## Background
We make warehouse automation and sell it through system integrators. Their customers store goods on free-standing racks and want each rack brought to the picker. They need a low mobile robot that drives under a rack, lifts it and carries it through a fenced hall. We plan 1,000 a year.

We weld, machine and assemble ourselves. Suppliers within reach do castings, forgings, extrusions, plastics, rubber, composites, sheet work, gears, coating and electronics.

## Goals
- Carry a 500 kg rack whose centre of mass is carried 1.1 m above the floor, up to 50 mm off the rack's middle.
- Travel at 1.5 m/s loaded, and stop from there within 1.5 m.
- Lift a rack in 3 s or less, with its feet at least 25 mm clear of the floor.
- Pivot within a 1.1 m circle while the rack keeps its heading. The rack turns relative to the body at 45°/s, without end.
- Recharge unattended at a dock within 90 minutes.
- Production cost: €8,000.

## Constraints
- Racks are about 1 m square, with 800 mm clear between the legs and a flat underside 320 to 335 mm above the floor.
- Floors are sealed and dry, with friction of 0.4 or more and steps up to 5 mm.
- Code marks lie in a grid on the floor and under the middle of every rack. The robot must read both.
- Own mass is 200 kg at most, for mezzanines.
- People enter only when the robots stand still. An emergency stop must be in reach at each end and survive a 250 N blow of the palm. Touching an obstacle while docking must stop the robot. ISO 3691-4 is the basis for assessment.
- The battery can be isolated by hand without tools. A worn drive wheel can be changed without taking its drive apart.

# The design

## What the rack demands
The rack weighs 4,905 N. With an estimated own mass of 150 kg, the robot moves 650 kg.

The rack must not rock off its supports. I set four pads at ±124 × ±253 mm, with steel cores of 38 mm. With the short base along the travel and the load 50 mm off, the rack lifts at 9.81 × (124 + 19 − 50) / (1,100 − 367) = 1.24 m/s². So the quick stop is 0.9 m/s²: 1.5² / (2 × 0.9) = 1.25 m, plus 0.05 m of reaction.

## Four choices

| Choice | Taken | Rejected, and why |
|---|---|---|
| Grip | Drive wheels on rockers, so grip grows with load | Sprung drive wheels: braking takes 650 × 0.9 = 585 N, so 1,460 N on the tyres at friction 0.4. Such springs would carry nearly the whole empty robot (1,470 N) |
| Lift | One crank and two linked rock shafts | Scissor: closed to 8°, it needs 4,905 / tan 8° = 35 kN. Four ball screws: four nuts to synchronise, and a brake that always holds the load |
| Rack bearing | Slewing ring, 250 mm bore | Central post: it blocks the upward camera |
| Top cover | Vacuum-formed shell | Injection moulding: a very large tool for 1,000 a year |

## Fitting under 320 mm
Ground clearance is 25 mm. Under the lift, rails and bridge end at 195 mm. The lowered lift plate lies at 228 to 238 mm, then come the ring (35), hub plate (12), disc (10) and pads (12). The top is at 307 mm, 13 mm under the lowest rack. The body is 700 mm wide, which leaves 50 mm at each leg, and 920 mm long. The bumper corners sweep a 975 mm circle.

## Six supports on an uneven floor
Two drive wheels at mid-length steer by their speed difference. Each shares a rocker with a rear caster; the two front casters share a pivoting beam. The chassis thus rests on three pivots. A rocker swings 3.5°, which moves its wheel 160 × sin 3.5° = 9.8 mm, about twice the floor's step.

Each tyre carries an estimated 1,270 N, and 1,090 N in a quick stop. That asks for friction of 585 / 2,180 = 0.27, or an estimated 0.32 with the load forward. A load 50 mm to one side takes 4,905 × 0.05 / 0.55 × 170 / 330 = 230 N off one tyre, which then asks for 292 / 860 = 0.34. With the load off diagonally, to the front and side, it is about 0.37.

## A lift that rests at dead centre
A 30 mm crank pulls a rod on the rear rock shaft; a tie rod turns the front one. All arms are 70 mm, so the stroke is 60 mm. Both ends are dead centres, where the motor's brake holds almost nothing.

Two 25 mm rods guide the lift, 240 mm apart in 80 mm bronze bushes. The turntable's peak torque loads each with 440 / 0.24 = 1,830 N; a brake stop raises that to about 2,300 N. The rods still fill their bushes at full height.

## Torque on each axis

| Axis | Needed | Available |
|---|---|---|
| Wheel | 585 × 0.1 / 2 = 29 N m; about 48 in a loaded pivot (estimate) | 2.39 × 20 × 0.85 = 40.6 N m; 53 for a second. Reducer 80, peak 120; its bearings take 4.5 kN |
| Lift crank | 5.3 kN × 0.03 = 159 N m | 255 N m at the current limit. Reducer 320 N m; rod 8.5 kN against the flange's 9, if the controller cuts the current back toward the dead centres |
| Turntable | 500 × (1² + 1²) / 12 = 83 kg m², so 83 N m at 1 rad/s² | 265 N m; reducer 45 × 6.5 = 292 |

A 400 W motor would give the lift 1.27 × 150 × 0.85 = 162 N m, with no margin. It gets the wheels' 750 W motor.

## Pieces and how they are made

| Pieces | Material | Process, and what it asks |
|---|---|---|
| Base, rails, cross members | S355 | Laser-cut; tabs in slots place them for welding, bores reamed afterwards |
| Rockers, beam, arms, rods | S355, zinc | Laser-cut; bearing seats finished after any welding |
| Crank, pins | 42CrMo4 | Turned from tempered bar; crank cut from plate first |
| Wheels | Cast iron, polyurethane | Sand-cast, turned; tyre cast on |
| Disc | 6061-T6 | Laser-cut, routed; 7.8 kg, where steel weighs 22.5 |
| Pinion | 16MnCr5 | Hobbed, case-hardened |
| Decks | 5052-H32 | Laser-cut, tapped |
| Guards, brackets | S235, zinc | Laser-cut, bent |
| Shell | ABS | Vacuum formed; walls lean 3° |
| Fascias, end panel | PC-ABS, ABS | Injection moulded; 3 mm walls, button holes drilled across the pull |
| Bumpers, side strips | EPDM | Moulded; extruded |

Motors, reducers, drivers, slewing ring, casters, battery and sensors are bought.

## Seeing and stopping
Two cameras sit back to back on the central axis, one for each code. A laser scanner looks forward through a slot. Either of two stop channels makes the motors brake first and removes torque 2 to 4 s later. A loaded stop holds 650 × 1.5² / 2 = 731 J; if the spring brakes must take it, each gets 366 J of its permitted 400.

The bumper trips after 2 mm and gives 11.5 mm. From the 0.1 m/s docking creep the robot stops 8.6 mm after the trip. A steel stay behind each stop button carries the palm's blow to a chassis post.

## Wires that move
Four drivers stand near their motors. Leads to the rockers and lift hang in loops, tied at masts above their plugs. Supply wires cross the wheels on guards and the lift motor on a tray. Nothing electrical rides on the endless turntable.

## Building and servicing it
1. Weld, ream and coat the chassis; fit the first drivers.
2. Fit the lift drive, then the linkage and its shafts.
3. Pin in the rockers and beam with their wheels.
4. Fit bridge, lift frame, decks, fascias, boards and bumpers.
5. Fit wiring and battery, then slewing ring, shell, disc and end panel.

The end panel, held by four magnets, pulls off and bares the battery's breaker. For a wheel change, disc, shell and one side bar come off; eight screws then free the wheel from its reducer.

## Check against the brief

| Target | Verdict |
|---|---|
| 500 kg, 1.1 m high, 50 mm off | Tipping met by calculation: 0.9 m/s² against 1.24, and about 1.05 on the spring brakes, whose highest torque the supplier must still state. Frame strength to be tested |
| 1.5 m/s; stop in 1.5 m | Speed met: 143 rpm on 200 mm wheels, so 2,860 motor rpm of 3,000. Stop: 1.3 m if the tyres grip |
| Lift in 3 s; feet 25 mm clear | Met: 180° at 72°/s takes 2.5 s, which leaves 0.5 s for the ramps; 31 mm under the highest rack, with the pads pressed down 1 mm |
| 1.1 m circle; 45°/s, endless | Circle met: 975 mm. Speed met: 1,950 motor rpm of 3,000. Loaded pivot to be tested |
| Charge in 90 min | To be tested: 27 Ah / 30 A = 54 min before taper |
| Rack's gap and height | Met: 50 mm each side, 13 mm above |
| Friction 0.4; 5 mm steps | Quick stop met by calculation: about 0.37 at worst, on the lighter tyre, estimated. The tyre loads must be weighed before release; 0.8 m/s² would still stop it in 1.46 m. Suspension travel met: 9.6 mm or more at wheels and front casters. Crossing a step loaded isn't shown: the least speed for it has to be worked out and tested |
| Both codes read | To be tested |
| 200 kg | To be weighed; 150 kg estimated |
| Stop buttons, 250 N | In reach at both ends. Strength to be tested; about 235 MPa estimated in the S355 post |
| Stop on touch while docking | To be tested; 8.6 mm of 9.5 mm left after the trip |
| ISO 3691-4 | To be assessed |
| Isolation; wheel change | Met: the breaker is bared by hand; eight screws free the wheel, and its reducer stays whole |
| €8,000 | Not costed. Served by the single lift motor, the shared motor type, the laser-cut frame and the formed shell |

Weak spots that stay open:
- Above creep speed the bumper can't stop the robot in time; the scanner must. The ISO 3691-4 assessment has to confirm its rating.
- The disc comes down to 3 mm above the shell without a guard, which only a fenced hall allows. The buyer must confirm that opening a gate stops every robot; otherwise the gap needs a guard.
- If supply or a driver fails, the spring brakes make an empty robot's tyres slide. How far and how straight is to be measured before release.
- Pivoting loaded on dry epoxy leaves about a tenth of torque in hand. If the test uses that up, the drivers' 25 A limit must rise.
- Backward, the robot only creeps.

design.py (build123d, millimetres) builds the pieces and their assembly, and ends with product, the parts list, where each made piece names the folder of its shop programs. Its other words: bodies: what moves as one, the first standing still; joins: how the copies of a body hold; joints: a tree, each at 0 in the pose drawn; stops: copies that meet at the end of a range; loops: pins that close a linkage; couples: gears, screws, belts and cables; rolls: how it runs on the floor; order: each copy with the way it comes from, and how far; show: about six seconds of the product at work; along: threaded on before the wire is fixed; carries: the load of its use; yearly: how many are made in a year; spec: the ratings, loads, sizes and flows of such a product; drives: what moves each axis; tools: tool points with their payload; unit: two parts of one bought reducer or screw; harnesses: wires and cables with their ends, holds and runs, cut to length. Part 1 of 4:

FILE: design.py
"""Shelf-lifting warehouse robot, 500 kg: two driven wheels on rockers, a crank lift and a turntable. The front is -y."""
import math
from collections import namedtuple
from functools import cache

from build123d import *


# ---------------------------------------------------------------- sizes: skin
SIDES = (-1, 1)  # left, right
CLEARANCE = 25  # floor to base plate
HALF_W, HALF_L = 346, 446  # the wall's plan at the height of the base plate
CORNER_R, BOW_R, LEAN = 220, 2000, 3
CORNER_X = HALF_W - CORNER_R
BOW_ANGLE = math.degrees(math.asin(CORNER_X / (BOW_R - CORNER_R)))
CORNER_Y = HALF_L - BOW_R + (BOW_R - CORNER_R) * math.cos(math.radians(BOW_ANGLE))
WALL, SEAM = 3, 0.8
ROOT_R, SHUT_OFF = WALL / 2, 4  # the mouldings' inside corners, and the draft of openings where steel shuts on steel
SHELL_LOW, SHELL_TOP, SHELL_OPENING = 62, 282, 570
CROWN_FLAT, CROWN_R = 292, 750  # flat under the disc, then an arc
FACET_OFFSET, FACET_R, FACET_SLOPE = 240, 560, 24  # the cone that bevels each flank's shoulder
CREASE_R, SHOULDER_R = 40, 12
SHELL_SCREWS = [(-130, -384), (130, -384), (-172, 376), (172, 376)]
DIMPLE_D, DIMPLE_Z, SHELL_HOLE = 18, 266, 10  # wide holes take the weld's scatter and the shell's swelling
FASCIA_LOW, FASCIA_TOP = 100, 235
SLANT_Y, SLANT, SLANT_R = 226, 28, 20  # where the black ends meet the flanks
LAMP_ANGLE, LAMP_Z, LAMP_W, LAMP_H = 34, 221, 124, 18
LAMP_BOARD_R, LAMP_BOARD, LAMP_SCREW_PITCH = 190, (104, 18), 92
POCKET_ANGLE, POCKET_FLOOR_R, POCKET_X, POCKET_Z, POCKET_W, POCKET_H = 38, 183, 239, 158, 102, 48
POCKET_END, POCKET_ROOT_R = 1.8, 1  # the pocket's outboard wall meets the face at a narrow angle, where more would sink it
STOP_AT, BUTTONS_AT, BUTTON_HOLE = 34, (-1, -32), 22.3  # along the pocket's floor; IEC 60947-5-1 holes
SLOT_W, SLOT_H, SLOT_Z, SLOT_BACK = 330, 24, 217, 420
PANEL_W, PANEL_LOW = 344, 113
GRIP_W, GRIP_H, GRIP_Z, GRIP_BACK, GRIP_WALL = 58, 14, 208, 424, 2  # the end panel's finger recess
HATCH_W, HATCH_H, HATCH_Z = 120, 52, 197  # behind the end panel, a window to the battery's breaker
MAGNET_D, MAGNET_T, MAGNET_Z, MAGNET_BOSS = 8, 3, (126, 216), 11.5
WAY_CLOSE, WAY_WIDE = 12.2, 14.5  # the rear fascia's holes for those bosses
POST_X, POST_Y, POST_SCREW_Z = 130, 413, (145, 190)
BUMPER_LOW, BUMPER_TOP, BUMPER_PROUD, BUMPER_NOSE = 27, 98, 4, 10  # proud at the flanks, and by its nose more at the ends
# The bumper trips after 2 mm and gives 11.5 before it is solid; the nearest hard part lies 13.5 behind its face.
# From the creep of 0.1 m/s the robot stops 8.6 mm after the trip: 3 in 30 ms, 5.6 on the quick-stop ramp.
BUMPER_WALL, BUMPER_WEB, BUMPER_LIP, LIP_ROOT = 4, 5, 2, 3.5
SONAR_ANGLE, SONAR_Z, SONAR_L, SONAR_PLUG = 30, 120, 25, 20  # the round sensor in the rear fascia's corner
PORT_W, PORT_H, PORT_Z = 70, 20, 74  # window in each bumper
SKIRT_INSET, SKIRT_T = 8, 2
EDGE_Z, EDGE_H, EDGE_T = 48, 14, 4  # switch strip behind the bumper

DISC_D, DISC_T, DISC_TOP, DISC_HOLE, DISC_TURN = 640, 10, 295, 210, -8
DISC_Z = DISC_TOP - DISC_T  # it comes down to 3 mm over the shell with no guard: the robot works in a fenced area
DISC_SCREW_PCD, RIM_BORE = 264, 150
PAD_D, PAD_H, PAD_X, PAD_Y, PAD_CORE_D = 72, 12, 124, 253, 38
MAT_T, MAT_INNER, MAT_OUTER, MAT_TIP, MAT_SPAN = 3, 224, 313, 304, 24
MAT_SCREW_R, MAT_SCREW_ANGLE = 265, 36

# ---------------------------------------------------------------- sizes: chassis and running gear
BASE_T, PLATE, SHEET, LEAD_IN, EDGE_BREAK = 6, 10, 3, 0.8, 0.5
FLOOR = CLEARANCE + BASE_T  # the base plate's upper face
RAIL_X, RAIL_TOP, RAIL_FRONT, RAIL_REAR = 140, 185, -250, 105  # inner face, top, ends
CROSS_FRONT_TOP, CROSS_REAR_TOP, CROSS_REAR_T = 105, 63, 15  # the connecting rod passes over the rear one
CROSS_BACK, CROSS_PEAK, CROSS_SHOULDER, CROSS_TIP = RAIL_REAR + CROSS_REAR_T, 170, 110, 54  # its heights at the rail, at the inner cheek and under the rocker
TAB_L, TAB_DEPTH, TAB_PLAY = 16, 5, 0.2  # each standing plate has tabs in slots of the base
TABS = {"rail": (-210, 70), "front": (-60, 60), "rear": (-180, 180), "nose": (-278,), "seat rib": (235,), "cheek": (150,), "driver": (-35, 35), "post": (0,)}
SKIRT_TOP, SKIRT_FLANK, SKIRT_LEAD_ANGLE, GROMMET_HOLE, REAMER_WAY = 104, 80, 12, 9.5, 24
SIDE_BAR_HALF, SIDE_BAR_T, SIDE_LUG_Y, SIDE_SCREW_Z = 205, 5, 120, 70
POST_W, POST_T, POST_BEND, POST_REACH, POST_LIP, POST_HOLE = 30, 6, 10, 29, 38, 5.5
STAY_W, STAY_CLEAR, STAY_FINGER, STAY_TOP, STAY_TIP = 24, 17, 15, 22, -5  # about the stop button's axis
WHEEL_D, WHEEL_W, TRACK, HUB_D, HUB_PILOT, WHEEL_PCD = 200, 50, 600, 176, 32, 50
AXLE_Z, WHEEL_X = WHEEL_D / 2, (TRACK - WHEEL_W) / 2
HUB_WEB, HUB_BOSS = (11, 21), 76
# The load is a rack of 500 kg with its centre at 1.1 m, up to 50 mm off the axis. Across the pads' short base it lifts at 1.24 m/s2;
#   the front castors lift about the rockers' pivots at 1.4.
# The robot stays under both: it travels with 0.5 m/s2 and makes a quick stop with 0.9; the wheels' current limit in travel gives 1.2 at most, their spring brakes 1.05.
# Each tyre carries 1270 N, and 1090 in a quick stop, which asks for a friction of 0.27 (0.32 with the load forward, 0.18 empty); a sealed floor gives 0.4.
# The spring brakes meet a turning wheel only if the supply or a driver fails. Loaded they ask for 0.33; empty, the tyres then slide.
ROCKER_X, ROCKER_T, PIVOT_X, PIVOT_Y = 256, 15, 275, 160
ROCKER_SWING, ROCKER_KEEL, BEAM_SWING, BEAM_KEEL = 3.5, 28, 4.4, 40  # 10 mm at a wheel or front castor; the keel's corners then land on the base
BEAM_T, BEAM_TOP, BEAM_R = 12, 154, 20  # where its radius ends, the beam bends with 14 MPa standing loaded and 29 at most in a stop
BOSS_D, BOSS_L, LUG_GAP, CHEEK_REACH = 36, 44, 48, 26
PIVOT_SPAN = LUG_GAP + 2 * PLATE
ROCKER_TOP = 150
PIN_D, PIN_RUN, PIN_HEAD_D, PIN_HEAD_T = 20, 19.96, 26, 3  # 20 f7 in composite bushes
SPIGOT_D, BUSH_OD, BUSH_FLANGE = 16, 23, 1.5
CASTER_Y, CASTER_FRONT_X, CASTER_REAR_X, CASTER_WELL = 330, 125, 210, 136
WELL_STRETCH, WELL_WAYS = 5, (0, 180, 270, 270)  # a castor that drops swings toward the pivot of its beam or rocker
CASTER_D, CASTER_H, CASTER_TRAIL, CASTER_PAD_T = 75, 96, 20, PLATE
CASTER_PLATE, CASTER_PITCH = (100, 80, 6), (80, 60)  # the usual castor plate; it drops out through its well
CASTER_PAD_REACH = ROCKER_X + ROCKER_T + 6 - CASTER_REAR_X
DRIVE_PILOT, DRIVE_PCD, DRIVE_OFFSET, DRIVE_NECK = 85, 106, 56, 85
Servo = namedtuple("Servo", "size pilot pcd screw shaft reach key frame brake encoder gland")
SERVO_750 = Servo(80, 70, 90, 6, 19, 35, 6, 105, 32, 23, 120)  # 80 mm servo flange
SERVO_400 = Servo(60, 50, 70, 5, 14, 30, 5, 92, 32, 23, 108)  # 60 mm servo flange

# ---------------------------------------------------------------- sizes: lift and turntable
STROKE, ARM, LINK, EYE_R = 60, 70, 76, 19
THROW = STROKE / 2
ARM_SWING = math.degrees(math.asin(THROW / ARM))
ARM_RUN = math.sqrt(ARM**2 - THROW**2)
SHAFT_Y, SHAFT_Z = (-160, 55), 158
TIP_Y, TIP_Z = [y + ARM_RUN for y in SHAFT_Y], SHAFT_Z - THROW
LEVER_Y, CRANK_Y, CRANK_Z = [y - THROW for y in SHAFT_Y], 196, SHAFT_Z - ARM_RUN
ARM_X, LINK_X, TIE_X, CRANK_X = 103, 120, 91, 99  # inner faces
ARM_T, ARM_HUB, ARM_EYE = 15, 29, 17  # arms and lugs hold the pins of links and tie rod from one side, with 80 MPa at most
# The connecting rod's pin lies in a fork. Its 5.6 kN press the fork's arm with 33 MPa, and the 8.5 kN of the current limit with 50.
FORK_T, DRIVE_EYE, TUBE_BEVEL = 6, 26, 3
LUG_THREAD, LUG_PIN_AF, LUG_PIN_HEAD = 14, 24, 5
TUBE_D, TUBE_BORE, TUBE_SEAT, TUBE_HALF = 38, 22, 22, RAIL_X - 2
STUB_D, STUB_T, STUB_L, STUB_PCD = 50, 5, TUBE_HALF - ARM_X, 35
CRANK_D, CRANK_T, CRANK_PCD, CARRIER_D = 100, 16, 60, 24
CON_ROD = CRANK_Y - SHAFT_Y[1]
BALL_OD, BALL_W, BALL_SEAT = 35, 16, 34.96  # spherical plain bearing GE 20, pressed into its eye
LIFT_GEAR_L, FOOT_W, FOOT_T, FOOT_SPAN = 177, 140, 10, (-140, -20)
SEAT_T, SEAT_RECESS, SEAT_X, SEAT_Y = 12, 1, (-80, RAIL_X), (CROSS_BACK, 270)
SEAT_HOLES = [(-62, CRANK_Y), (104, CRANK_Y - 50), (104, CRANK_Y + 50)]  # through seat and base, for the welding jig and the mill's fixture
FOOT_Z = FLOOR + SEAT_T - SEAT_RECESS
FOOT_SCREWS = [(CRANK_X + x, CRANK_Y + s * 60) for x in (-125, -80, -35) for s in SIDES]
LIFT_Z, LIFT_BORE = 228, 80  # the lift plate's underside; lowered, it surrounds the upper camera
WINDOW_D, WINDOW_T, WINDOW_PCD = 196, 3, 170
LIFT_TOP = LIFT_Z + PLATE
FACED, UNFACED_D, LIFT_CLAMPS = 2, 200, [(0, -85), (85, 0), (0, 85), (-85, 0)]  # the top is faced after welding, all but the middle, where it is screwed down
# Each guide takes 2300 N from the turntable's peak and a brake stop together; raised, that is 160 MPa in the rod and 17 MPa at the bush's edge.
GUIDE_D, GUIDE_L, GUIDES = 25, 175, [(-120, -35), (120, -35)]
SOCKET_D, SOCKET_L, SOCKET_SPIGOT, SOCKET_BORE = 44, 22, 9, 24.96  # 25 S7 grips the h6 rod
GUIDE_BUSH_D, GUIDE_BUSH_L, GUIDE_BUSH_PCD, GUIDE_FLANGE_D, GUIDE_FLANGE_T = 35, 80, 46, 58, 8
BRIDGE_Y, BRIDGE_TOP = (-66, 30), RAIL_TOP + PLATE
BRIDGE_SCREWS = [(s * (RAIL_X + PLATE / 2), y) for s in SIDES for y in (-59, -8, 7, 22)]
LIFT_STOPS = [(-78, -50), (78, -50)]
MODULE, PINION_TEETH, RING_TEETH, BACKLASH, PINION_ANGLE = 3, 20, 130, 0.15, 256
CENTRES = MODULE * (PINION_TEETH + RING_TEETH) / 2
PINION_AT = (CENTRES * math.cos(math.radians(PINION_ANGLE)), CENTRES * math.sin(math.radians(PINION_ANGLE)))
PINION_Z, PINION_W, PINION_BORE, PINION_KEY = 244, 30, 16, 5
TURN_PILOT, TURN_PCD, TURN_DROP, TURN_NECK = 50, 70, 88, 55
TURN_SKEW = PINION_ANGLE - 270  # the motor lies along the ring's tangent
RING_BORE, RING_RACE, RING_H, RING_STEP, RING_INNER_PCD, RING_OUTER_PCD = 250, 310, 28, 7, 276, 346
HUB_PLATE_D, HUB_PLATE_T = 376, 12
HUB_PLATE_Z = DISC_Z - HUB_PLATE_T
RIM_D, RIM_T, RIM_LIP, RIM_PCD = 240, 8, 4, 226
ZERO_AT, ZERO_SCREWS = (22, -235), [(-5, -246), (-5, -224)]
ZERO_X, ZERO_Y, ZERO_DROP = (-12, 70), (-294, -262, -216), 35  # the plate steps down to a shelf for the three leads that ride with the lift
ZERO_TIES = {"home": (18, -282), "motor": (38, -282), "feedback": (58, -282)}
FENCE, FENCE_H, FENCE_HOLE, FENCE_REACH = 38.5, 42, 30, 26  # the pinion's guard ends 4 mm from the ring's teeth

# ---------------------------------------------------------------- sizes: electrics
DECK_X, DECK_T = 138, 5
DECK_TOP = RAIL_TOP + DECK_T
DECK_SCREW_Y = (-116, 95)
PILLARS = {1: [(255, -112), (215, 96), (164, 253), (305, 250)], -1: [(-255, -112), (-215, 96), (-152, 253)]}
PILLAR_AF, PILLAR_TAP, STOP_STUD = 12, 12, 10
TRAY_Y, TRAY_W, TRAY_L, TRAY_T, TRAY_LANES, TRAY_TIES = 200, 88, 320, 1.5, (176, 198, 220), (-125, 0, 125)
TRAY_LIP, TRAY_OPEN = 12, 45  # the lips end where the looms turn off
TRAY_SCREWS = [(150, 172), (150, 228), (-150, 200)]
GUARD_X, GUARD_Z, GUARD_T, GUARD_HALF, GUARD_LANES, GUARD_TIES = (251, 270, 328), 213, 1.5, 60, (283, 299, 316), (-35, 35)
FLAP_L, FLAP_ANGLE, FLAP_INSET = 36, 35, 4
GUARD_SCREWS = [(258, -40), (258, 40)]
DRIVER, DRIVER_Z, DRIVER_SCREW_Z, THERMAL_T = (34, 110, 80), 60, 108, 0.5
LIFT_DRIVER_RISE = 70  # over the left rocker's pivot
Mount = namedtuple("Mount", "side x y rise way")  # x: the plate's inner face; way: -1 if turned end for end
DRIVERS = {"left": Mount(-1, 314, -170, 0, 1), "right": Mount(1, 314, -170, 0, 1), "lift": Mount(-1, 314, 215, LIFT_DRIVER_RISE, 1), "turn": Mount(1, 234, -320, 0, -1)}
DRIVER_SOCKETS = {  # x, y, mouth
    "feedback": (0, -44, 10.6, 5.9), "motor": (0, -22, 19, 13.6), "home": (-8, -4, 10.5, 6.5), "resistor": (8, -4, 10.8, 5.8), "out": (0, 10, 13.5, 7.5), "in": (0, 24, 13.5, 7.5), "dc": (0, 42, 16, 8.8)}
DRIVER_TIE_Z, DRIVER_TIES, FEED_TIE = 192, {"feedback": -44, "motor": -24, "home": -4}, (-35, 160)
RESISTOR, RESISTORS, RESISTOR_HOLES, RESISTOR_FOOT = (16, 50, 16), [(-260, -185), (260, -185)], [(-10.7, -19.85), (10.7, 19.85)], 2.5  # the usual 50 W case
RESISTOR_SCREWS = [(x + u, y + v) for x, y in RESISTORS for u, v in RESISTOR_HOLES]
DRIVER_SCREWS = [(-40, DRIVER_SCREW_Z), (40, DRIVER_SCREW_Z)]
BATTERY, BATTERY_Y = (280, 130, 222), 337
BATTERY_SCREWS = [(s * x, BATTERY_Y + y) for x, y in ((149, -57), (80, 75)) for s in SIDES]
BOARD_T, STANDOFF, HOOD_STANDOFF, COVER_STANDOFF = 1.6, 8, 25, 60
BOARD_Z = DECK_TOP + STANDOFF
BOARD_TOP = BOARD_Z + BOARD_T
CONTROL_AT, CONTROL_BOARD, POWER_AT, POWER_BOARD = (-203, 0), (92, 220), (240, 175), (150, 140)
CONTROL_HOLES = [(x, y) for x in (-41, 41) for y in (-105, -12, 105)]
CONTROL_SOCKETS = {"J1": (21.5, 1, 16), "J3": (-5.5, 1, 12), "J2": (-26.5, 1, 8), "J5": (24, -1, 12), "J6": (-2, -1, 14), "J4": (-26.5, -1, 8)}  # x, the board's end, pins
CONTROL_HOOD_X, CONTROL_HOOD_HALF, CONTROL_HOOD_DROP = (-51, 53), 118, 28  # about the board's middle
COVER_X, COVER_Y, COVER_R, COVER_T = (160, 272), (36, 248), 205, 2  # it ends 7 mm from the ring's teeth
POWER_HOLES = [(x, y) for x in (-70, 70) for y in (-65, 65)] + [(-70, 0), (70, 0), (8, -65), (-25, 65)]
COVER_HOLES = [POWER_HOLES[k] for k in (4, 6, 7)]
COMPUTER_AT, COMPUTER = (211, -32), (70, 120, 32)
COMPUTER_SCREWS = [(190, -99), (232, -99), (211, 35)]
CONTACTOR_AT, CONTACTOR = (228, 68), (44, 40, 34)
CONTACTOR_SCREWS = [(199, 76), (257, 76)]
CAMERA, CAMERA_SCREWS, CAMERA_POSTS, RING_LIGHT = (44, 36, 24), [(12, 24), (-12, -24)], [(-17.5, 0), (17.5, 0)], (68, 26)
SCANNER_Y, SHELF_Z, SHELF_PILLARS, SCANNER_SCREWS = -388, 167, [(-38, -400), (38, -400)], [(-20, -388), (20, -388)]
SCANNER_W, SCANNER_SOCKET_Z = 50, 15
SPEAKER_AT, SPEAKER_PITCH, SPEAKER_H, SOUND_HOLE = (-250, -298), 56, 32, 12
PROX_L, PROX_X, PROX_WALL, PROX_FOOT, PROX_RIM, PROX_HOLE = 60, 139, 152, 30, 14, 12.5
HOOD_X, HOOD_Z = 94, 153
PROX_SCREWS = [(172, CRANK_Y - 10), (172, CRANK_Y + 10)]
PORT_T = 8
PORT_SPIGOT, PORT_SCREWS, CONTACTS = (46, 16, 6), [(-29, 0), (29, 0)], [(-12, 0), (12, 0)]


# ---------------------------------------------------------------- helpers
UP = (Align.CENTER, Align.CENTER, Align.MIN)
DOWN = (Align.CENTER, Align.CENTER, Align.MAX)
CUT = Mode.SUBTRACT
OVER = Rot(180, 0, 0)
PITCH = {3: 0.5, 4: 0.7, 5: 0.8, 6: 1, 8: 1.25, 10: 1.5, 12: 1, 14: 1.5}
CLEAR = {3: 3.4, 4: 4.5, 5: 5.5, 6: 6.6, 8: 9, 10: 11}


def tan(angle):
    return math.tan(math.radians(angle))


def polar(radius, angle, about=(0, 0)):
    return about[0] + radius * math.cos(math.radians(angle)), about[1] + radius * math.sin(math.radians(angle))


def circle_of(pcd, count, start=0, about=(0, 0)):
    return [polar(pcd / 2, start + 360 * k / count, about) for k in range(count)]


def corners(width, depth, about=(0, 0)):
    return [(about[0] + i * width / 2, about[1] + j * depth / 2) for i in SIDES for j in SIDES]


def span(middle, size):
    return middle - size / 2, middle + size / 2


def mirrored(half):
    """Corners on +x, and their images on -x."""
    return half + [(-p[0], *p[1:]) for p in half[::-1]]


def shape(points, plane=Plane.XY):
    """A sketch through corners (u, v) or (u, v, radius)."""
    with BuildSketch() as sketch:
        with BuildLine():
            Polyline(*[p[:2] for p in points], close=True)
        make_face()
        for u, v, radius in [p for p in points if len(p) == 3]:
            fillet(sketch.vertices().sort_by_distance((u, v, 0))[0], radius)
    face = sketch.sketch.face()
    return plane * (face if face.normal_at().Z > 0 else -face)


def turned(profile, mode=Mode.ADD):
    """Revolves a half section (radius, z) about z, in the piece being built."""
    revolve(shape(profile, Plane.XZ), Axis.Z, mode=mode)


def holes(spots, d, plane=Plane.XY, depth=None):
    """Holes into the piece being built, from a plane against its normal; through, if no depth is given."""
    with Locations(*[plane.location * Pos(*spot) for spot in spots]):
        Cylinder(d / 2, depth or 2000, align=DOWN if depth else Align.CENTER, mode=CUT)


def tap_holes(taps):
    for size, spots in taps.items():
        holes(spots, size)


def tap_drill(size):
    return round(size - PITCH[size] + 0.01, 1)


def blind_taps(spots, size, plane, depth):
    """Tapped holes, drilled three pitches deeper than their thread."""
    holes(spots, size, plane, depth)
    holes(spots, tap_drill(size), plane, depth + 3 * PITCH[size])


def countersinks(spots, size, plane):
    """Clearance holes with seats for ISO 10642 heads."""
    holes(spots, CLEAR[size], plane)
    with Locations(*[plane.location * Pos(*spot) for spot in spots]):
        Cone(0, sink(size) / 2, sink(size) / 2, align=DOWN, mode=CUT)


def sink(size):
    return round(2.24 * size + 0.2, 1)


def block(x, y, z, mode=Mode.ADD):
    """A box between two values on each axis, in the piece being built."""
    with Locations((sum(x) / 2, sum(y) / 2, sum(z) / 2)):
        Box(abs(x[1] - x[0]), abs(y[1] - y[0]), abs(z[1] - z[0]), mode=mode)


def rod(d, z, spots=((0, 0),), plane=Plane.XY, mode=Mode.ADD):
    """Cylinders between two heights above a plane, in the piece being built."""
    with Locations(*[plane.location * Pos(*spot, min(z)) for spot in spots]):
        Cylinder(d / 2, abs(z[1] - z[0]), align=UP, mode=mode)


# ---------------------------------------------------------------- skin
def plan(inset, z=0):
    """The body's plan: straight flanks, round corners, bowed ends."""
    side, end = HALF_W - inset, HALF_L - inset
    bow = polar(CORNER_R - inset, 90 - BOW_ANGLE, (CORNER_X, CORNER_Y))
    mid = polar(CORNER_R - inset, 45, (CORNER_X, CORNER_Y))
    with BuildSketch(Plane.XY.offset(z)) as sketch:
        with BuildLine():
            for s in SIDES:
                Line((s * side, -CORNER_Y), (s * side, CORNER_Y))
                ThreePointArc((-bow[0], s * bow[1]), (0, s * end), (bow[0], s * bow[1]))
                for e in SIDES:
                    ThreePointArc((s * side, e * CORNER_Y), (s * mid[0], e * mid[1]), (s * bow[0], e * bow[1]))
        make_face()
    return sketch.sketch


@cache
def walls(inset):
    """All that lies within the leaning wall."""
    with BuildPart() as body:
        loft([plan(inset + (z - CLEARANCE) * tan(LEAN), z) for z in (CLEARANCE, DISC_TOP)], ruled=True)
    return body.part


@cache
def facet(inset):
    with BuildPart() as body:
        top = SHELL_TOP - inset / math.cos(math.radians(FACET_SLOPE))
        turned([(0, 0), (FACET_R + 300, 0), (FACET_R + 300, top - 300 * tan(FACET_SLOPE)), (FACET_R - 50, top + 50 * tan(FACET_SLOPE)), (0, top + 50 * tan(FACET_SLOPE))])
    return body.part


@cache
def hull(inset):
    """The body under its skin: walls, crown, two bevelled shoulders and the screws' dimples."""
    top, radius = SHELL_TOP - inset, CROWN_R - inset
    centre = (CROWN_FLAT, SHELL_TOP - CROWN_R)
    edge = polar(radius, 72, centre)
    with BuildPart() as body:
        with BuildSketch(Plane.YZ):
            with BuildLine():
                ThreePointArc((CROWN_FLAT, top), polar(radius, 81, centre), edge)
                Polyline(edge, (edge[0], 0), (0, 0), (0, top), (CROWN_FLAT, top))
            make_face()
        revolve(axis=Axis.Z)
        for turn in (0, 180):
            add(Rot(0, 0, turn) * Pos(FACET_OFFSET, 0) * facet(inset), mode=Mode.INTERSECT)
        add(walls(inset), mode=Mode.INTERSECT)
        roof = body.faces().filter_by(lambda f: f.bounding_box().min.Z > FASCIA_LOW)
        crown, bevels = roof.filter_by(GeomType.CONE, reverse=True).edges(), roof.filter_by(GeomType.CONE).edges()
        fillet([e for e in crown if e in bevels], CREASE_R - inset)
        upright = [f for f in body.faces() if f.bounding_box().min.Z < SHELL_LOW]
        fillet([e for f in upright for e in f.edges() if e.bounding_box().min.Z > FASCIA_LOW], SHOULDER_R - inset)
        with Locations(*[(x, y, DIMPLE_Z - inset) for x, y in SHELL_SCREWS]):
            Cone(DIMPLE_D / 2 + 0.8 * inset, DIMPLE_D / 2 + 0.8 * inset + 20 * tan(12), 20, align=UP, mode=CUT)
        fillet([e for f in body.faces() for rim in f.inner_wires() for e in rim.edges()], WALL + 1.5 - inset)
    return body.part


def slant_y(z):
    return SLANT_Y + (z - CLEARANCE) * tan(SLANT)


def end_zone(low, top, gap=0):
    """What lies before the slanted seam at the front, between two heights."""
    with BuildPart() as zone:
        extrude(shape([(-slant_y(low) - gap, low), (-slant_y(top) - gap, top, *[SLANT_R - gap] * (top > FASCIA_LOW)), (-500, top), (-500, low)], Plane.YZ), amount=400, both=True)
    return zone.part


def make_shell():
    with BuildPart() as shell:
        add(hull(0))
        add(hull(WALL), mode=CUT)
        block((-400, 400), (-500, 500), (0, SHELL_LOW), CUT)
        with PolarLocations(0, 2):
            add(end_zone(CLEARANCE, FASCIA_TOP), mode=CUT)
        holes([(0, 0)], SHELL_OPENING)
        holes(SHELL_SCREWS, SHELL_HOLE)
    return shell.part


def corner(side, angle):
    """A front corner's own frame: its origin on the corner's axis, -y outward."""
    return Pos(side * CORNER_X, -CORNER_Y) * Rot(0, 0, side * angle)


def flared(x, z, width, height, radius, back, front, draft):
    """A rounded prism that opens toward the front."""
    with BuildPart() as prism:
        for y, grow in ((back, 0), (front, (front - back) * tan(draft))):
            with BuildSketch(Plane.XZ.offset(y)):
                with Locations((x, z)):
                    RectangleRounded(width + 2 * grow, height + 2 * grow, radius + grow)
        loft(ruled=True)
    return prism.part


def lamp_window(grow, draft=0):
    return flared(0, LAMP_Z, LAMP_W + 2 * grow, LAMP_H + 2 * grow, 6 + grow, LAMP_BOARD_R - 5, CORNER_R, draft)


POCKET_FLOOR = corner(-1, POCKET_ANGLE) * Plane.XZ.offset(POCKET_FLOOR_R).location * Pos(0, POCKET_Z)


@cache
def pocket(grow):
    """The buttons' recess, drawn toward the front, with its floor square to the corner."""
    less = grow * (1 - POCKET_END / WALL)
    with BuildPart() as recess:
        add(flared(less / 2 - POCKET_X, POCKET_Z, POCKET_W + 2 * grow - 2 - less, POCKET_H + 2 * grow - 2, 12 + grow, 310, HALF_L, 1.5))
        split(bisect_by=Plane(POCKET_FLOOR).offset(-grow))
        fillet(recess.faces().filter_by(Plane(POCKET_FLOOR)).edges(), ROOT_R + grow)
    return recess.part


def scanner_slot(grow, back=SLOT_BACK):
    return flared(0, SLOT_Z, SLOT_W + 2 * grow, SLOT_H + 2 * grow, 5 + grow, back, HALF_L, 1.5)


def field_back(x, z):
    """How far the back of the rear fascia's sunken field lies from the middle."""
    return HALF_L - 2 * WALL - (z - CLEARANCE) * tan(LEAN) - x**2 / (2 * BOW_R)


def hatch():
    return flared(0, HATCH_Z, HATCH_W, HATCH_H, 8, field_back(0, HATCH_Z + HATCH_H), HALF_L, SHUT_OFF)


def magnet_ways():
    """Below, a hole and a level slot locate the end panel by its bosses; the upper two pass freely."""
    low, high = MAGNET_Z
    with BuildPart() as ways:
        for x, z, d in ((-POST_X, low, WAY_CLOSE), (-POST_X, high, WAY_WIDE), (POST_X, high, WAY_WIDE)):
            with Locations(Plane.XZ.offset(field_back(x, z) - 1).location * Pos(x, z)):
                Cone(d / 2, d / 2 + 2 * WALL * tan(SHUT_OFF), 2 * WALL, align=UP)
        add(flared(POST_X, low, WAY_WIDE, WAY_CLOSE, 5, field_back(POST_X, low) - 1, HALF_L, SHUT_OFF))
    return ways.part


def finger_recess(grow):
    return flared(0, GRIP_Z, GRIP_W + 2 * grow, GRIP_H + 2 * grow, 4 + grow, GRIP_BACK - grow, HALF_L, 3)


def panel_field(grow, draft=1):
    return flared(0, PANEL_LOW + 100, PANEL_W + 2 * grow, 200 + 2 * grow, 6 + max(grow, 0), POST_Y, HALF_L, draft)


POST_SCREWS = [(s * POST_X, z) for s in SIDES for z in POST_SCREW_Z]
MAGNETS = [(s * POST_X, z) for s in SIDES for z in MAGNET_Z]


@cache
def post_bosses(d, inset, draft=1, heights=POST_SCREW_Z):
    """Four drafted bosses from the posts out to the wall."""
    with BuildPart() as bosses:
        with Locations(*[Plane.XZ.offset(POST_Y).location * Pos(s * POST_X, z) for s in SIDES for z in heights]):
            Cone(d / 2, d / 2 + 40 * tan(draft), 40, align=UP)
        add(walls(inset), mode=Mode.INTERSECT)
    return bosses.part


def roots(piece, feature, inset):
    """The edges where the last feature meets the wall."""
    faces = feature.shell(), walls(inset).shell()
    return [edge for edge in piece.edges(Select.LAST) if all(face.distance_to(edge @ 0.5) < 0.01 for face in faces)]


@cache
def fascia_blank():
    """What both fascias share: the wall, two lamp windows and the buttons' pocket."""
    with BuildPart() as cup:
        add(pocket(WALL))
        add(walls(WALL / 2), mode=Mode.INTERSECT)
    with BuildPart() as fascia:
        add(walls(0))
        add(walls(WALL), mode=CUT)
        add(end_zone(FASCIA_LOW, FASCIA_TOP - SEAM, SEAM), mode=Mode.INTERSECT)
        add(cup.part)
        fillet(roots(fascia, pocket(WALL), WALL), POCKET_ROOT_R)
        add(pocket(0), mode=CUT)
        for side in SIDES:
            add(corner(side, LAMP_ANGLE) * lamp_window(0), mode=CUT)
    return fascia.part


BUTTON_SPOTS = [(u, 0) for u in (STOP_AT, *BUTTONS_AT)]
SONAR_HOLE = corner(1, SONAR_ANGLE) * Plane.XZ.offset(CORNER_R - (SONAR_Z - CLEARANCE) * tan(LEAN)).location * Pos(0, SONAR_Z) * Rot(-LEAN, 0, 0)


def make_front_fascia(drilled=True):
    with BuildPart() as niche:
        add(scanner_slot(2.5))
        add(walls(WALL / 2), mode=Mode.INTERSECT)
    with BuildPart() as fascia:
        add(fascia_blank())
        add(niche.part)
        fillet(roots(fascia, niche.part, WALL), ROOT_R)
        add(scanner_slot(0, SLOT_BACK - 1), mode=CUT)
        add(post_bosses(8.5, WALL / 2, 0.6))
        add(post_bosses(3.5, WALL - 0.6, -0.6), mode=CUT)
        if drilled:
            holes(BUTTON_SPOTS, BUTTON_HOLE, Plane(POCKET_FLOOR).offset(1), WALL + 2)
    return fascia.part


def make_rear_fascia(drilled=True):
    """Drawn facing the front. The end panel lies in its sunken field."""
    with BuildPart() as field:
        add(panel_field(WALL))
        add(walls(WALL / 2), mode=Mode.INTERSECT)
        add(walls(2 * WALL), mode=CUT)
        add(end_zone(FASCIA_LOW, FASCIA_TOP - SEAM), mode=Mode.INTERSECT)
    with BuildPart() as sunk:
        add(panel_field(0))
        add(walls(WALL), mode=CUT)
    with BuildPart() as fascia:
        add(fascia_blank())
        add(field.part)
        fillet(roots(fascia, panel_field(WALL), WALL), ROOT_R / 2)
        add(sunk.part, mode=CUT)
        add(post_bosses(8.5, 1.5 * WALL, 0.6))
        add(post_bosses(3.5, 2 * WALL - 0.6, -0.6), mode=CUT)
        add(magnet_ways(), mode=CUT)
        add(hatch(), mode=CUT)
        if drilled:
            holes(BUTTON_SPOTS, BUTTON_HOLE, Plane(POCKET_FLOOR).offset(1), WALL + 2)
            holes([(0, 0)], BUTTON_HOLE, Plane(SONAR_HOLE).offset(1), WALL + 2)
    return fascia.part


def make_end_panel():
    """The service hatch. Four magnets hold it to the posts, and it pulls off by its finger recess."""
    back = GRIP_BACK - 2 * GRIP_WALL
    with BuildPart() as cup:
        add(finger_recess(GRIP_WALL))
        add(walls(WALL / 2), mode=Mode.INTERSECT)
        split(bisect_by=Plane((0, -back, GRIP_Z), z_dir=(0, tan(3), 1)), keep=Keep.BOTTOM)  # open above, so that a fingertip hooks behind the wall
    with BuildPart() as panel:
        add(walls(0))
        add(walls(WALL), mode=CUT)
        add(panel_field(-SEAM), mode=Mode.INTERSECT)
        add(end_zone(FASCIA_LOW, FASCIA_TOP - SEAM), mode=Mode.INTERSECT)
        add(cup.part)
        add(finger_recess(0), mode=CUT)
        add(post_bosses(MAGNET_BOSS, WALL / 2, 0.6, MAGNET_Z))
        add(post_bosses(MAGNET_D - 1, WALL - 0.6, -0.6, MAGNET_Z), mode=CUT)
        with Locations(*[Plane.XZ.offset(POST_Y).location * Pos(*spot) for spot in MAGNETS]):
            Cone(MAGNET_D / 2 + 0.1, MAGNET_D / 2 + 0.05, MAGNET_T, align=UP, mode=CUT)
    return panel.part


def corner_layer(outer, inner):
    """A layer of the corner's wall between two depths, in the corner's frame."""
    low, top = LAMP_Z - LAMP_H, LAMP_Z + LAMP_H
    with BuildPart() as layer:
        turned([(CORNER_R - inset - (z - CLEARANCE) * tan(LEAN), z) for inset, z in ((outer, low), (outer, top), (inner, top), (inner, low))])
    return layer.part


def make_lamp_lens():
    """In the corner's frame: a hollow plug flush with the fascia, a flange behind it, two bosses for the board."""
    spots = [(s * LAMP_SCREW_PITCH / 2, LAMP_Z) for s in SIDES]
    with BuildPart() as bosses:
        with Locations(*[Plane.XZ.offset(LAMP_BOARD_R).location * Pos(*spot) for spot in spots]):
            Cone(3, 3 + 25 * tan(1), 25, align=UP)
        add(corner_layer(1, 60), mode=Mode.INTERSECT)
    with BuildPart() as lens:
        add(lamp_window(0, -1) & corner_layer(0, WALL + 1))
        add(lamp_window(4, -1) & corner_layer(WALL, WALL + 2))
        add(lamp_window(-2.2, -1) & corner_layer(2.2, 20), mode=CUT)
        add(bosses.part)
        with Locations(*[Plane.XZ.offset(LAMP_BOARD_R).location * Pos(*spot) for spot in spots]):
            Cone(1.25, 1.1, 12, align=UP, mode=CUT)
    return lens.part


def make_scanner_window():
    with BuildPart() as window:
        with BuildSketch():
            RectangleRounded(SLOT_W + 6, SLOT_H + 6, 8)
        extrude(amount=2)
    return window.part


def round_the_end(section, reach):
    """A section (inset, z, radius) carried along the front's bow and so many degrees round each corner."""
    with BuildPart() as strip:
        for centre, radius, start, angle in (((0, BOW_R - HALF_L), BOW_R, -BOW_ANGLE, 2 * BOW_ANGLE), ((CORNER_X, -CORNER_Y), CORNER_R, BOW_ANGLE, reach - BOW_ANGLE), ((-CORNER_X, -CORNER_Y), CORNER_R, -reach, reach - BOW_ANGLE)):
            face = Pos(*centre) * Rot(0, 0, start - 90) * shape([(radius - p[0], *p[1:]) for p in section], Plane.XZ)
            revolve(face, Axis((*centre, 0), (0, 0, 1)), angle)
    return strip.part


NOSE = Pos(0, -BUMPER_NOSE)


def bumper_hollow():
    """A thin, tapered lip crosses it, presses the switch strip and then buckles aside."""
    nose, back, tip = BUMPER_WALL - BUMPER_PROUD, SKIRT_INSET + BUMPER_NOSE + 1, SKIRT_INSET - EDGE_T - 0.5
    low, top, root = BUMPER_LOW + BUMPER_WEB, BUMPER_TOP - BUMPER_WEB, nose - BUMPER_NOSE - 1
    under, over = span(EDGE_Z, BUMPER_LIP)
    with BuildPart() as hollow:
        add(NOSE * round_the_end([(back, low), (nose, low + 0.5), (nose, PORT_Z - 5), (nose + 5.5, top - 0.5), (back, top)], 74))
        add(round_the_end([(tip, under), (tip, over), (root, under + LIP_ROOT), (root, under)], 80), mode=CUT)
    return hollow.part


def port(grow):
    return flared(0, PORT_Z, PORT_W + 2 * grow, PORT_H + 2 * grow, 5 + grow, HALF_L - 20, HALF_L + 20, 0)


def make_bumper():
    back = SKIRT_INSET + BUMPER_NOSE + 2
    with BuildPart() as bumper:
        add(NOSE * round_the_end([(back, BUMPER_LOW), (-BUMPER_PROUD, BUMPER_LOW, 7), (-BUMPER_PROUD, PORT_Z - 4, 60), (3, BUMPER_TOP, 4), (back, BUMPER_TOP)], 93))
        extrude(plan(SKIRT_INSET), amount=FASCIA_LOW, mode=CUT)
        add(end_zone(CLEARANCE, FASCIA_LOW, SEAM), mode=Mode.INTERSECT)
        add(bumper_hollow(), mode=CUT)
        add(port(0.5), mode=CUT)
    return bumper.part


def make_bumper_switch():
    with BuildPart() as strip:
        add(round_the_end([(SKIRT_INSET - u, EDGE_Z + v * EDGE_H / 2) for u, v in ((0, -1), (EDGE_T, -1), (EDGE_T, 1), (0, 1))], 70))
    return strip.part


STRIP_H = SHELL_LOW - BUMPER_LOW - 1
STRIP_SECTION = [(0, 0), (7, 0), (10, 1.5), (11.5, 4), (12, 7), (12, STRIP_H - 5), (11, STRIP_H - 2), (8, STRIP_H), (0, STRIP_H)]
STRIP_HOLLOW = [(3, 5), (8, 5), (8, STRIP_H - 5), (3, STRIP_H - 5)]


def make_side_strip():
    """An extruded section, mitred to the slanted seams."""
    low, top = slant_y(BUMPER_LOW), slant_y(BUMPER_LOW + STRIP_H)
    with BuildPart() as strip:
        extrude(shape(STRIP_SECTION, Plane.XZ), amount=top, both=True)
        extrude(shape(STRIP_HOLLOW, Plane.XZ), amount=top, both=True, mode=CUT)
        extrude(shape([(-low, 0), (low, 0), (top, STRIP_H), (-top, STRIP_H)], Plane.YZ), amount=20, both=True, mode=Mode.INTERSECT)
    return strip.part


PAD_SPOTS = corners(2 * PAD_X, 2 * PAD_Y)
MAT_SCREWS = corners(*polar(2 * MAT_SCREW_R, MAT_SCREW_ANGLE))
PAD_FLANGE_D, PAD_FLANGE_T, PAD_CORE_H = 50, 4, PAD_H - 1


def make_pad_core():
    with BuildPart() as core:
        turned([(0, 0), (PAD_FLANGE_D / 2, 0), (PAD_FLANGE_D / 2, PAD_FLANGE_T), (PAD_CORE_D / 2, PAD_FLANGE_T), (PAD_CORE_D / 2, PAD_CORE_H), (0, PAD_CORE_H)])
        countersinks([(0, 0)], 8, Plane.XY.offset(PAD_CORE_H))
    return core.part


def make_pad():
    with BuildPart() as pad:
        turned([(PAD_FLANGE_D / 2, 0), (PAD_D / 2, 0), (PAD_D / 2 - 1, 4), (PAD_D / 2 - 8, PAD_H, 4), (PAD_CORE_D / 2 + 1, PAD_H), (PAD_CORE_D / 2, PAD_CORE_H), (PAD_CORE_D / 2, PAD_FLANGE_T), (PAD_FLANGE_D / 2, PAD_FLANGE_T)])
    return pad.part


def make_mat():
    """In the disc's frame; two of the four lie turned over."""
    tips = [polar(MAT_TIP, 45 + s * MAT_SPAN) for s in SIDES]
    with BuildPart() as mat:
        with BuildSketch() as lens:
            with BuildLine():
                ThreePointArc(tips[0], polar(MAT_OUTER, 45), tips[1])
                ThreePointArc(tips[0], polar(MAT_INNER, 45), tips[1])
            make_face()
            with Locations((PAD_X, PAD_Y)):
                Circle(PAD_D / 2 + 2, mode=CUT)
            fillet(lens.vertices(), 3)
        extrude(amount=MAT_T, dir=(0, 0, 1))
        holes(MAT_SCREWS[-1:], CLEAR[4])
    return mat.part


# ---------------------------------------------------------------- chassis
WIDE_SLOT = 4.5  # for the laser in plate over 4 mm


def tie_slots(spots, turn=0, mode=CUT, bridge=7, width=3.2):
    """Pairs of slots in the sketch being drawn, each leaving a bridge for a cable tie."""
    with Locations(*[Pos(*spot) * Rot(0, 0, turn) * Pos(0, s * (bridge + width) / 2) for spot in spots for s in SIDES]):
        SlotOverall(8, width, mode=mode)


def tabs(kind, t):
    """Tabs under the standing plate being built."""
    for at in TABS[kind]:
        block(span(at, TAB_L), (FLOOR - TAB_DEPTH, FLOOR), (0, t))


def folded(path, t, plane, radius=None):
    """The section of a bent sheet: path runs along one face, the metal lies to its left; inside radii are one thickness if none is given."""
    points, inside = [Vector(*p) for p in path], radius or t
    ways = [(b - a).normalized() for a, b in zip(points, points[1:])]
    near, far = [], []
    for point, a, b in zip(points, [ways[0], *ways], [*ways, ways[-1]]):
        other, turn = point + Vector(-a.Y - b.Y, a.X + b.X) * (t / (1 + a.dot(b))), a.cross(b).Z
        radii = [(inside + t,), (inside,)][::1 if turn > 0 else -1] if abs(turn) > 0.01 else [(), ()]
        near.append((point.X, point.Y, *radii[0]))
        far.append((other.X, other.Y, *radii[1]))
    return shape(near + far[::-1], plane)


CASTERS = [(-CASTER_FRONT_X, -CASTER_Y), (CASTER_FRONT_X, -CASTER_Y), (-CASTER_REAR_X, CASTER_Y), (CASTER_REAR_X, CASTER_Y)]
SPEAKER_SCREWS = corners(SPEAKER_PITCH, SPEAKER_PITCH, SPEAKER_AT)
SOUND_HOLES = [SPEAKER_AT, *circle_of(40, 6, 0, SPEAKER_AT)]
BASE_TAPS = {3: RESISTOR_SCREWS, 4: SPEAKER_SCREWS, 5: BATTERY_SCREWS + PROX_SCREWS}
PILLAR_FEET = PILLARS[1] + PILLARS[-1] + SHELF_PILLARS


def make_base_plate(chamfered=True):
    with BuildPart() as base:
        with BuildSketch():
            add(plan(SKIRT_INSET))
            Circle(65, mode=CUT)  # the floor camera's view
            with Locations(*[Pos(*at) * Rot(0, 0, way) * Pos(WELL_STRETCH / 2, 0) for at, way in zip(CASTERS, WELL_WAYS)]):
                SlotCenterToCenter(WELL_STRETCH, CASTER_WELL, mode=CUT)
            with GridLocations(2 * (ROCKER_X + 60), 0, 2, 1):
                RectangleRounded(160, 172, 12, mode=CUT)  # wheel wells
            with Locations(*SOUND_HOLES):
                Circle(SOUND_HOLE / 2, mode=CUT)
            with Locations((0, BATTERY_Y)):
                RectangleRounded(200, 90, 20, mode=CUT)  # closed by the battery's case
        extrude(amount=BASE_T)
        for kind, t, frames in STANDING:
            slot = max(t + 2 * TAB_PLAY, WIDE_SLOT)
            with Locations(*[frame * Pos(at, 0, slot / 2 - TAB_PLAY) for frame in frames for at in TABS[kind]]):
                Box(TAB_L + 2 * TAB_PLAY, 4 * BASE_T, slot, mode=CUT)
        holes(SEAT_HOLES, CLEAR[8])
        holes(FOOT_SCREWS, CLEAR[10])  # the seat's tap runs out here
        if chamfered:
            chamfer(base.faces().sort_by(Axis.Z)[0].edges(), EDGE_BREAK)  # where a hand reaches under the robot
        tap_holes(BASE_TAPS)
        countersinks([(x, -y) for x, y in PILLAR_FEET], 5, Plane(OVER))
    return base.part


STUB_SCREWS = [spot for y in SHAFT_Y for spot in circle_of(STUB_PCD, 4, 45, (y, SHAFT_Z))]
RAIL_TAP_Y = [y for x, y in BRIDGE_SCREWS if x > 0] + list(DECK_SCREW_Y)
RAIL_TAPS = [(y, PLATE / 2) for y in RAIL_TAP_Y], 5, Plane((0, RAIL_TOP, PLATE), (1, 0, 0), (0, 1, 0)), 13


def make_rail():
    with BuildPart() as rail:
        with BuildSketch():
            add(shape([(RAIL_FRONT, FLOOR), (RAIL_REAR, FLOOR), (RAIL_REAR, RAIL_TOP, 5), (SHAFT_Y[0] - 30, RAIL_TOP, 15), (RAIL_FRONT, CROSS_FRONT_TOP)]))
            add(shape([(-215, 58, 12), (-70, 58, 12), (-70, 150, 12), (-115, 150, 12), (-150, 112, 12), (-200, 112, 12)]), mode=CUT)
            add(shape([(-48, 58, 12), (70, 58, 12), (60, 105, 12), (15, 150, 12), (-48, 150, 12)]), mode=CUT)
        extrude(amount=PLATE)
        tabs("rail", PLATE)
        holes([(y, SHAFT_Z) for y in SHAFT_Y], PIN_D)
        holes(STUB_SCREWS, 5)
        blind_taps(*RAIL_TAPS)
    return rail.part


def make_front_cross_member():
    half = RAIL_X + PLATE + 8
    with BuildPart() as member:
        extrude(shape([(-half, FLOOR), (half, FLOOR), (half, CROSS_FRONT_TOP, 5), (RAIL_X - 10, CROSS_FRONT_TOP, 10), (90, 85, 20), (-90, 85, 20), (10 - RAIL_X, CROSS_FRONT_TOP, 10), (-half, CROSS_FRONT_TOP, 5)]), amount=PLATE)
        tabs("front", PLATE)
    return member.part


def make_rear_cross_member():
    inner, tip = PIVOT_X - LUG_GAP / 2, PIVOT_X + PIVOT_SPAN / 2
    half = [(tip, FLOOR), (tip, CROSS_TIP), (inner, CROSS_TIP, 4), (inner, CROSS_SHOULDER), (RAIL_X + 22, CROSS_PEAK, 8), (RAIL_X - 4, CROSS_PEAK, 3), (RAIL_X - 4, CROSS_REAR_TOP, 5)]
    with BuildPart() as member:
        extrude(shape(mirrored(half)), amount=CROSS_REAR_T)
        tabs("rear", CROSS_REAR_T)
    return member.part

def make_nose_rib():
    front, rear = LUG_GAP / 2 + PLATE - CASTER_Y, RAIL_FRONT - PLATE
    with BuildPart() as rib:
        extrude(shape([(front, FLOOR), (rear, FLOOR), (rear, 78), (front, 78)]), amount=PLATE)
        tabs("nose", PLATE)
    return rib.part


def make_pivot_lug():
    with BuildPart() as lug:
        extrude(shape(mirrored([(22, FLOOR), (22, AXLE_Z + 22, 20)])), amount=PLATE)
        tabs("post", PLATE)
        holes([(0, AXLE_Z)], PIN_D)
    return lug.part


CHEEK_SCREWS = circle_of(STUB_PCD, 4, 45, (PIVOT_Y, AXLE_Z))


def make_inner_cheek():
    """Reaches back from the rear cross member to a rocker's pin."""
    rear, top = PIVOT_Y + CHEEK_REACH, AXLE_Z + CHEEK_REACH
    with BuildPart() as cheek:
        extrude(shape([(CROSS_BACK, FLOOR), (rear, FLOOR), (rear, top, 20), (PIVOT_Y - CHEEK_REACH, top, 20), (CROSS_BACK, CROSS_SHOULDER)]), amount=PLATE)
        tabs("cheek", PLATE)
        holes([(PIVOT_Y, AXLE_Z)], PIN_D)
    return cheek.part


def make_outer_cheek():
    rear, top = PIVOT_Y + CHEEK_REACH, AXLE_Z + CHEEK_REACH
    with BuildPart() as cheek:
        extrude(shape([(CROSS_BACK, FLOOR), (rear, FLOOR), (rear, top, 20), (PIVOT_Y - CHEEK_REACH, top, 20), (CROSS_BACK, CROSS_TIP)]), amount=PLATE)
        tabs("cheek", PLATE)
        holes([(PIVOT_Y, AXLE_Z)], PIN_D)
        holes(CHEEK_SCREWS, 5)
    return cheek.part


RECESS_X, RECESS_W, RECESS_R = (CRANK_X + FOOT_SPAN[0] - 11, CRANK_X + FOOT_SPAN[1] + 11), FOOT_W + 0.2, 11


def make_lift_seat(milled=True):
    """Welded to the rear cross member and the seat rib, which take the connecting rod's moment into the rails."""
    with BuildPart() as seat:
        with BuildSketch():
            add(shape([(SEAT_X[0], SEAT_Y[0]), (SEAT_X[1], SEAT_Y[0]), (SEAT_X[1], SEAT_Y[1]), (SEAT_X[0], SEAT_Y[1], 15)]))
            with Locations((sum(RECESS_X) / 2, CRANK_Y)):
                RectangleRounded(88, 84, 12, mode=CUT)
            with Locations((SEAT_X[1], CRANK_Y)):
                RectangleRounded(50, 64, 10, mode=CUT)  # the rod's big eye dips in here
        extrude(amount=SEAT_T)
        holes(SEAT_HOLES, CLEAR[8])
        if milled:
            with BuildSketch(Plane.XY.offset(SEAT_T)):
                with Locations((sum(RECESS_X) / 2, CRANK_Y)):
                    RectangleRounded(RECESS_X[1] - RECESS_X[0], RECESS_W, RECESS_R)
            extrude(amount=-SEAT_RECESS, mode=CUT)
            holes(FOOT_SCREWS, 10)
    return seat.part


def make_seat_rib():
    """Carries the right rail on beside the lift seat, under the lift switches."""
    with BuildPart() as rib:
        extrude(shape([(CROSS_BACK, FLOOR), (SEAT_Y[1], FLOOR), (SEAT_Y[1], 55, 5), (CRANK_Y, 80, 20), (CROSS_BACK + 32, 80, 12), (CROSS_BACK + 8, CROSS_PEAK - 8), (CROSS_BACK, CROSS_PEAK - 8)]), amount=PLATE)
        tabs("seat rib", PLATE)
    return rib.part


SKIRT_R = CORNER_R - SKIRT_INSET
PORT_PLANE = Plane((0, SKIRT_INSET - HALF_L, PORT_Z), (1, 0, 0), (0, -1, 0))
LEAD_HOLE = corner(-1, SKIRT_LEAD_ANGLE) * Plane.XZ.offset(SKIRT_R).location * Pos(0, EDGE_Z)
SKIRT_Y, PORT_HOLE = SIDE_BAR_HALF + 1.5, (PORT_SPIGOT[0] + 1, PORT_SPIGOT[1] + 1, 4)
SKIRT_END = [(-SKIRT_Y, FLOOR), (-SKIRT_Y, SKIRT_TOP, 8)]


def make_skirt():
    """The rolled band round one end of the base; it carries the bumper and backs the fascia's lower edge."""
    with BuildPart() as skirt:
        extrude(plan(SKIRT_INSET, FLOOR), amount=SKIRT_TOP - FLOOR)
        extrude(plan(SKIRT_INSET + SKIRT_T, FLOOR), amount=SKIRT_TOP, mode=CUT)
        extrude(shape(SKIRT_END + [(-HALF_L, SKIRT_TOP), (-HALF_L, FLOOR)], Plane.YZ), amount=HALF_W, both=True, mode=Mode.INTERSECT)
        with BuildSketch(PORT_PLANE):
            RectangleRounded(*PORT_HOLE)
            with Locations((0, AXLE_Z + REAMER_WAY / 2 - PORT_Z)):
                SlotOverall(2 * REAMER_WAY, REAMER_WAY, rotation=90)  # passes the reamer to the beam's lugs
        extrude(amount=5, both=True, mode=CUT)
        holes(PORT_SCREWS, CLEAR[3], PORT_PLANE.offset(1), 6)
        holes([(0, 0)], GROMMET_HOLE, Plane(LEAD_HOLE).offset(1), 6)
    return skirt.part


SIDE_SCREWS = [(s * SIDE_LUG_Y, SIDE_SCREW_Z) for s in SIDES]


def make_side_bar():
    """Carries the side strip past the wheel, and comes off with it to let the wheel out."""
    with BuildPart() as bar:
        extrude(shape(mirrored([(SIDE_BAR_HALF, FLOOR + 0.5, 2), (SIDE_BAR_HALF, SKIRT_FLANK, 5)])), amount=SIDE_BAR_T)
        countersinks(SIDE_SCREWS, 5, Plane.XY.offset(SIDE_BAR_T))
    return bar.part


def make_side_lug():
    with BuildPart() as lug:
        extrude(shape(mirrored([(POST_W / 2, FLOOR), (POST_W / 2, SKIRT_FLANK, 5)])), amount=PLATE)
        tabs("post", PLATE)
        holes([(0, SIDE_SCREW_Z)], 5)
    return lug.part


POST_TOP, POST_TIE_Z = DIMPLE_Z - WALL, (110, 168, 212)


def make_shell_post():
    """Its back is on y = 0; the flange carries the shell."""
    with BuildPart() as post:
        extrude(folded([(POST_LIP, POST_TOP), (0, POST_TOP), (0, FLOOR)], POST_T, Plane.YZ, POST_BEND), amount=POST_W / 2, both=True)
        block(span(0, TAB_L), (0, POST_T), (FLOOR - TAB_DEPTH, FLOOR))
        with BuildSketch(Plane.XZ):
            tie_slots([(0, z) for z in POST_TIE_Z], mode=Mode.ADD, width=WIDE_SLOT)
        extrude(amount=-POST_T, mode=CUT)
        holes([(0, z) for z in POST_SCREW_Z], POST_HOLE, Plane.XZ)
        holes([(0, POST_REACH)], 5)
    return post.part


def make_panel_post():
    with BuildPart() as post:
        with BuildSketch():
            add(shape(mirrored([(POST_W / 2, FLOOR), (POST_W / 2, MAGNET_Z[1] + 10, 5)])))
            tie_slots([(0, z) for z in POST_TIE_Z[:2]], width=WIDE_SLOT)
        extrude(amount=POST_T)
        tabs("post", POST_T)
        holes([(0, z) for z in POST_SCREW_Z], POST_HOLE)
    return post.part


STAY_PLANE = Plane(POCKET_FLOOR * Pos(STOP_AT, 0, -WALL))
STAY_ROOT = STAY_PLANE.to_local_coords(Vector(-POST_X - POST_W / 2, -POST_Y, POCKET_Z))
STAY_KNEE, STAY_BACK = STAY_ROOT.X + STAY_ROOT.Z / tan(POCKET_ANGLE), STAY_CLEAR + STAY_FINGER
STAY_HEAD = [(STAY_TIP, -STAY_CLEAR - STAY_W), (STAY_BACK, -STAY_CLEAR - STAY_W), (STAY_BACK, STAY_TOP, 5), (STAY_CLEAR, STAY_TOP, 5), (STAY_CLEAR, -STAY_CLEAR, 15), (STAY_TIP, -STAY_CLEAR)]


def make_button_stay():
    """Welded to a post's edge. It backs the pocket's floor under and beside the stop button, and takes a blow on it."""
    with BuildPart() as stay:
        extrude(folded([(STAY_ROOT.X, STAY_ROOT.Z), (STAY_KNEE, 0), (STAY_TIP, 0)], POST_T, Plane.XZ.offset(STAY_CLEAR), POST_BEND), amount=STAY_W)
        extrude(shape(STAY_HEAD), amount=-POST_T)
    return stay.part


def make_driver_plate():
    """Its mast holds the moving leads over their plugs, and leaves the front stub shaft's axis free for the reamer."""
    half, top, mast, arm = DRIVER[1] / 2, DRIVER_Z + DRIVER[2], -14, DRIVER_TIES["home"] + 11
    with BuildPart() as plate:
        with BuildSketch():
            add(shape([(-half, FLOOR), (half, FLOOR), (half, top, 5), (mast, top, 8), (mast, DRIVER_TIE_Z - 10, 8), (arm, DRIVER_TIE_Z - 10, 4), (arm, DRIVER_TIE_Z + 9, 4), (-half, DRIVER_TIE_Z + 9, 4)]))
            tie_slots([(y, DRIVER_TIE_Z) for y in DRIVER_TIES.values()], 90)
            tie_slots([FEED_TIE])
        extrude(amount=SHEET)
        tabs("driver", SHEET)
        holes(DRIVER_SCREWS, CLEAR[4])
    return plate.part


def make_lift_driver_plate():
    with BuildPart() as plate:
        extrude(shape(mirrored([(DRIVER[1] / 2, FLOOR), (DRIVER[1] / 2, LIFT_DRIVER_RISE + DRIVER_Z + DRIVER[2], 5)])), amount=SHEET)
        tabs("driver", SHEET)
        holes([(PIVOT_Y - DRIVERS["lift"].y, AXLE_Z)], STUB_D + 4)  # passes the rocker's pin
        holes([(y, z + LIFT_DRIVER_RISE) for y, z in DRIVER_SCREWS], CLEAR[4])
    return plate.part


# ---------------------------------------------------------------- rockers and wheels
PAD_TOP = CASTER_H + CASTER_PAD_T
DRIVE_SCREWS = circle_of(DRIVE_PCD, 8, 22.5)
WHEEL_SCREWS, JACKING_HOLES = circle_of(WHEEL_PCD, 8), circle_of(WHEEL_PCD + 6, 2, 22.5)
CASTER_SCREWS = corners(*CASTER_PITCH)


def keel_z(swing, half):
    return AXLE_Z - (AXLE_Z - FLOOR - half * math.sin(math.radians(swing))) / math.cos(math.radians(swing))


def make_rocker():
    """Drawn about the wheel's axle."""
    pad, sole = CASTER_Y - CASTER_PLATE[1] / 2, keel_z(ROCKER_SWING, ROCKER_KEEL)
    front, rear = span(PIVOT_Y, 2 * ROCKER_KEEL)
    side = [(30, 62), (front - 3, 62, 10), (front, sole), (rear, sole), (rear + 14, 66, 25), (pad - 22, PAD_TOP, 40), (CASTER_Y + 6, PAD_TOP), (CASTER_Y + 6, 120), (pad + 10, ROCKER_TOP, 30), (30, ROCKER_TOP)]
    with BuildPart() as rocker:
        with BuildSketch():
            add(Pos(0, -AXLE_Z) * shape(side))
            Circle(DRIVE_PCD / 2 + 13)
        extrude(amount=ROCKER_T)
        holes([(0, 0)], DRIVE_PILOT)
        holes(DRIVE_SCREWS, CLEAR[8])
        holes([(PIVOT_Y, 0)], BOSS_D + 0.2)
    return rocker.part


def make_caster_beam():
    """Its lower edge runs out of the keel in one radius, which ends 10 mm short of the pads' welds."""
    pad, tip = CASTER_FRONT_X - CASTER_PLATE[0] / 2, CASTER_FRONT_X + 28
    with BuildPart() as beam:
        extrude(shape(mirrored([(BEAM_KEEL, keel_z(BEAM_SWING, BEAM_KEEL)), (BEAM_KEEL + 6, PAD_TOP, BEAM_R), (tip, PAD_TOP), (tip, 120, 5), (pad, BEAM_TOP, 40)])), amount=BEAM_T)
        holes([(0, AXLE_Z)], BOSS_D + 0.2)
    return beam.part


def make_caster_pad():
    x, y = CASTER_PLATE[0] / 2, CASTER_PLATE[1] / 2
    with BuildPart() as pad:
        extrude(shape([(-x, -y, 8), (CASTER_PAD_REACH, -y, 3), (CASTER_PAD_REACH, 16, 8), (x, y, 8), (-x, y, 8)]), amount=CASTER_PAD_T)
        holes(CASTER_SCREWS, 8)
    return pad.part


def make_pivot_boss():
    with BuildPart() as boss:
        rod(BOSS_D, span(0, BOSS_L))
        holes([(0, 0)], BUSH_OD)
        chamfer(boss.edges().filter_by(GeomType.CIRCLE), LEAD_IN)
    return boss.part
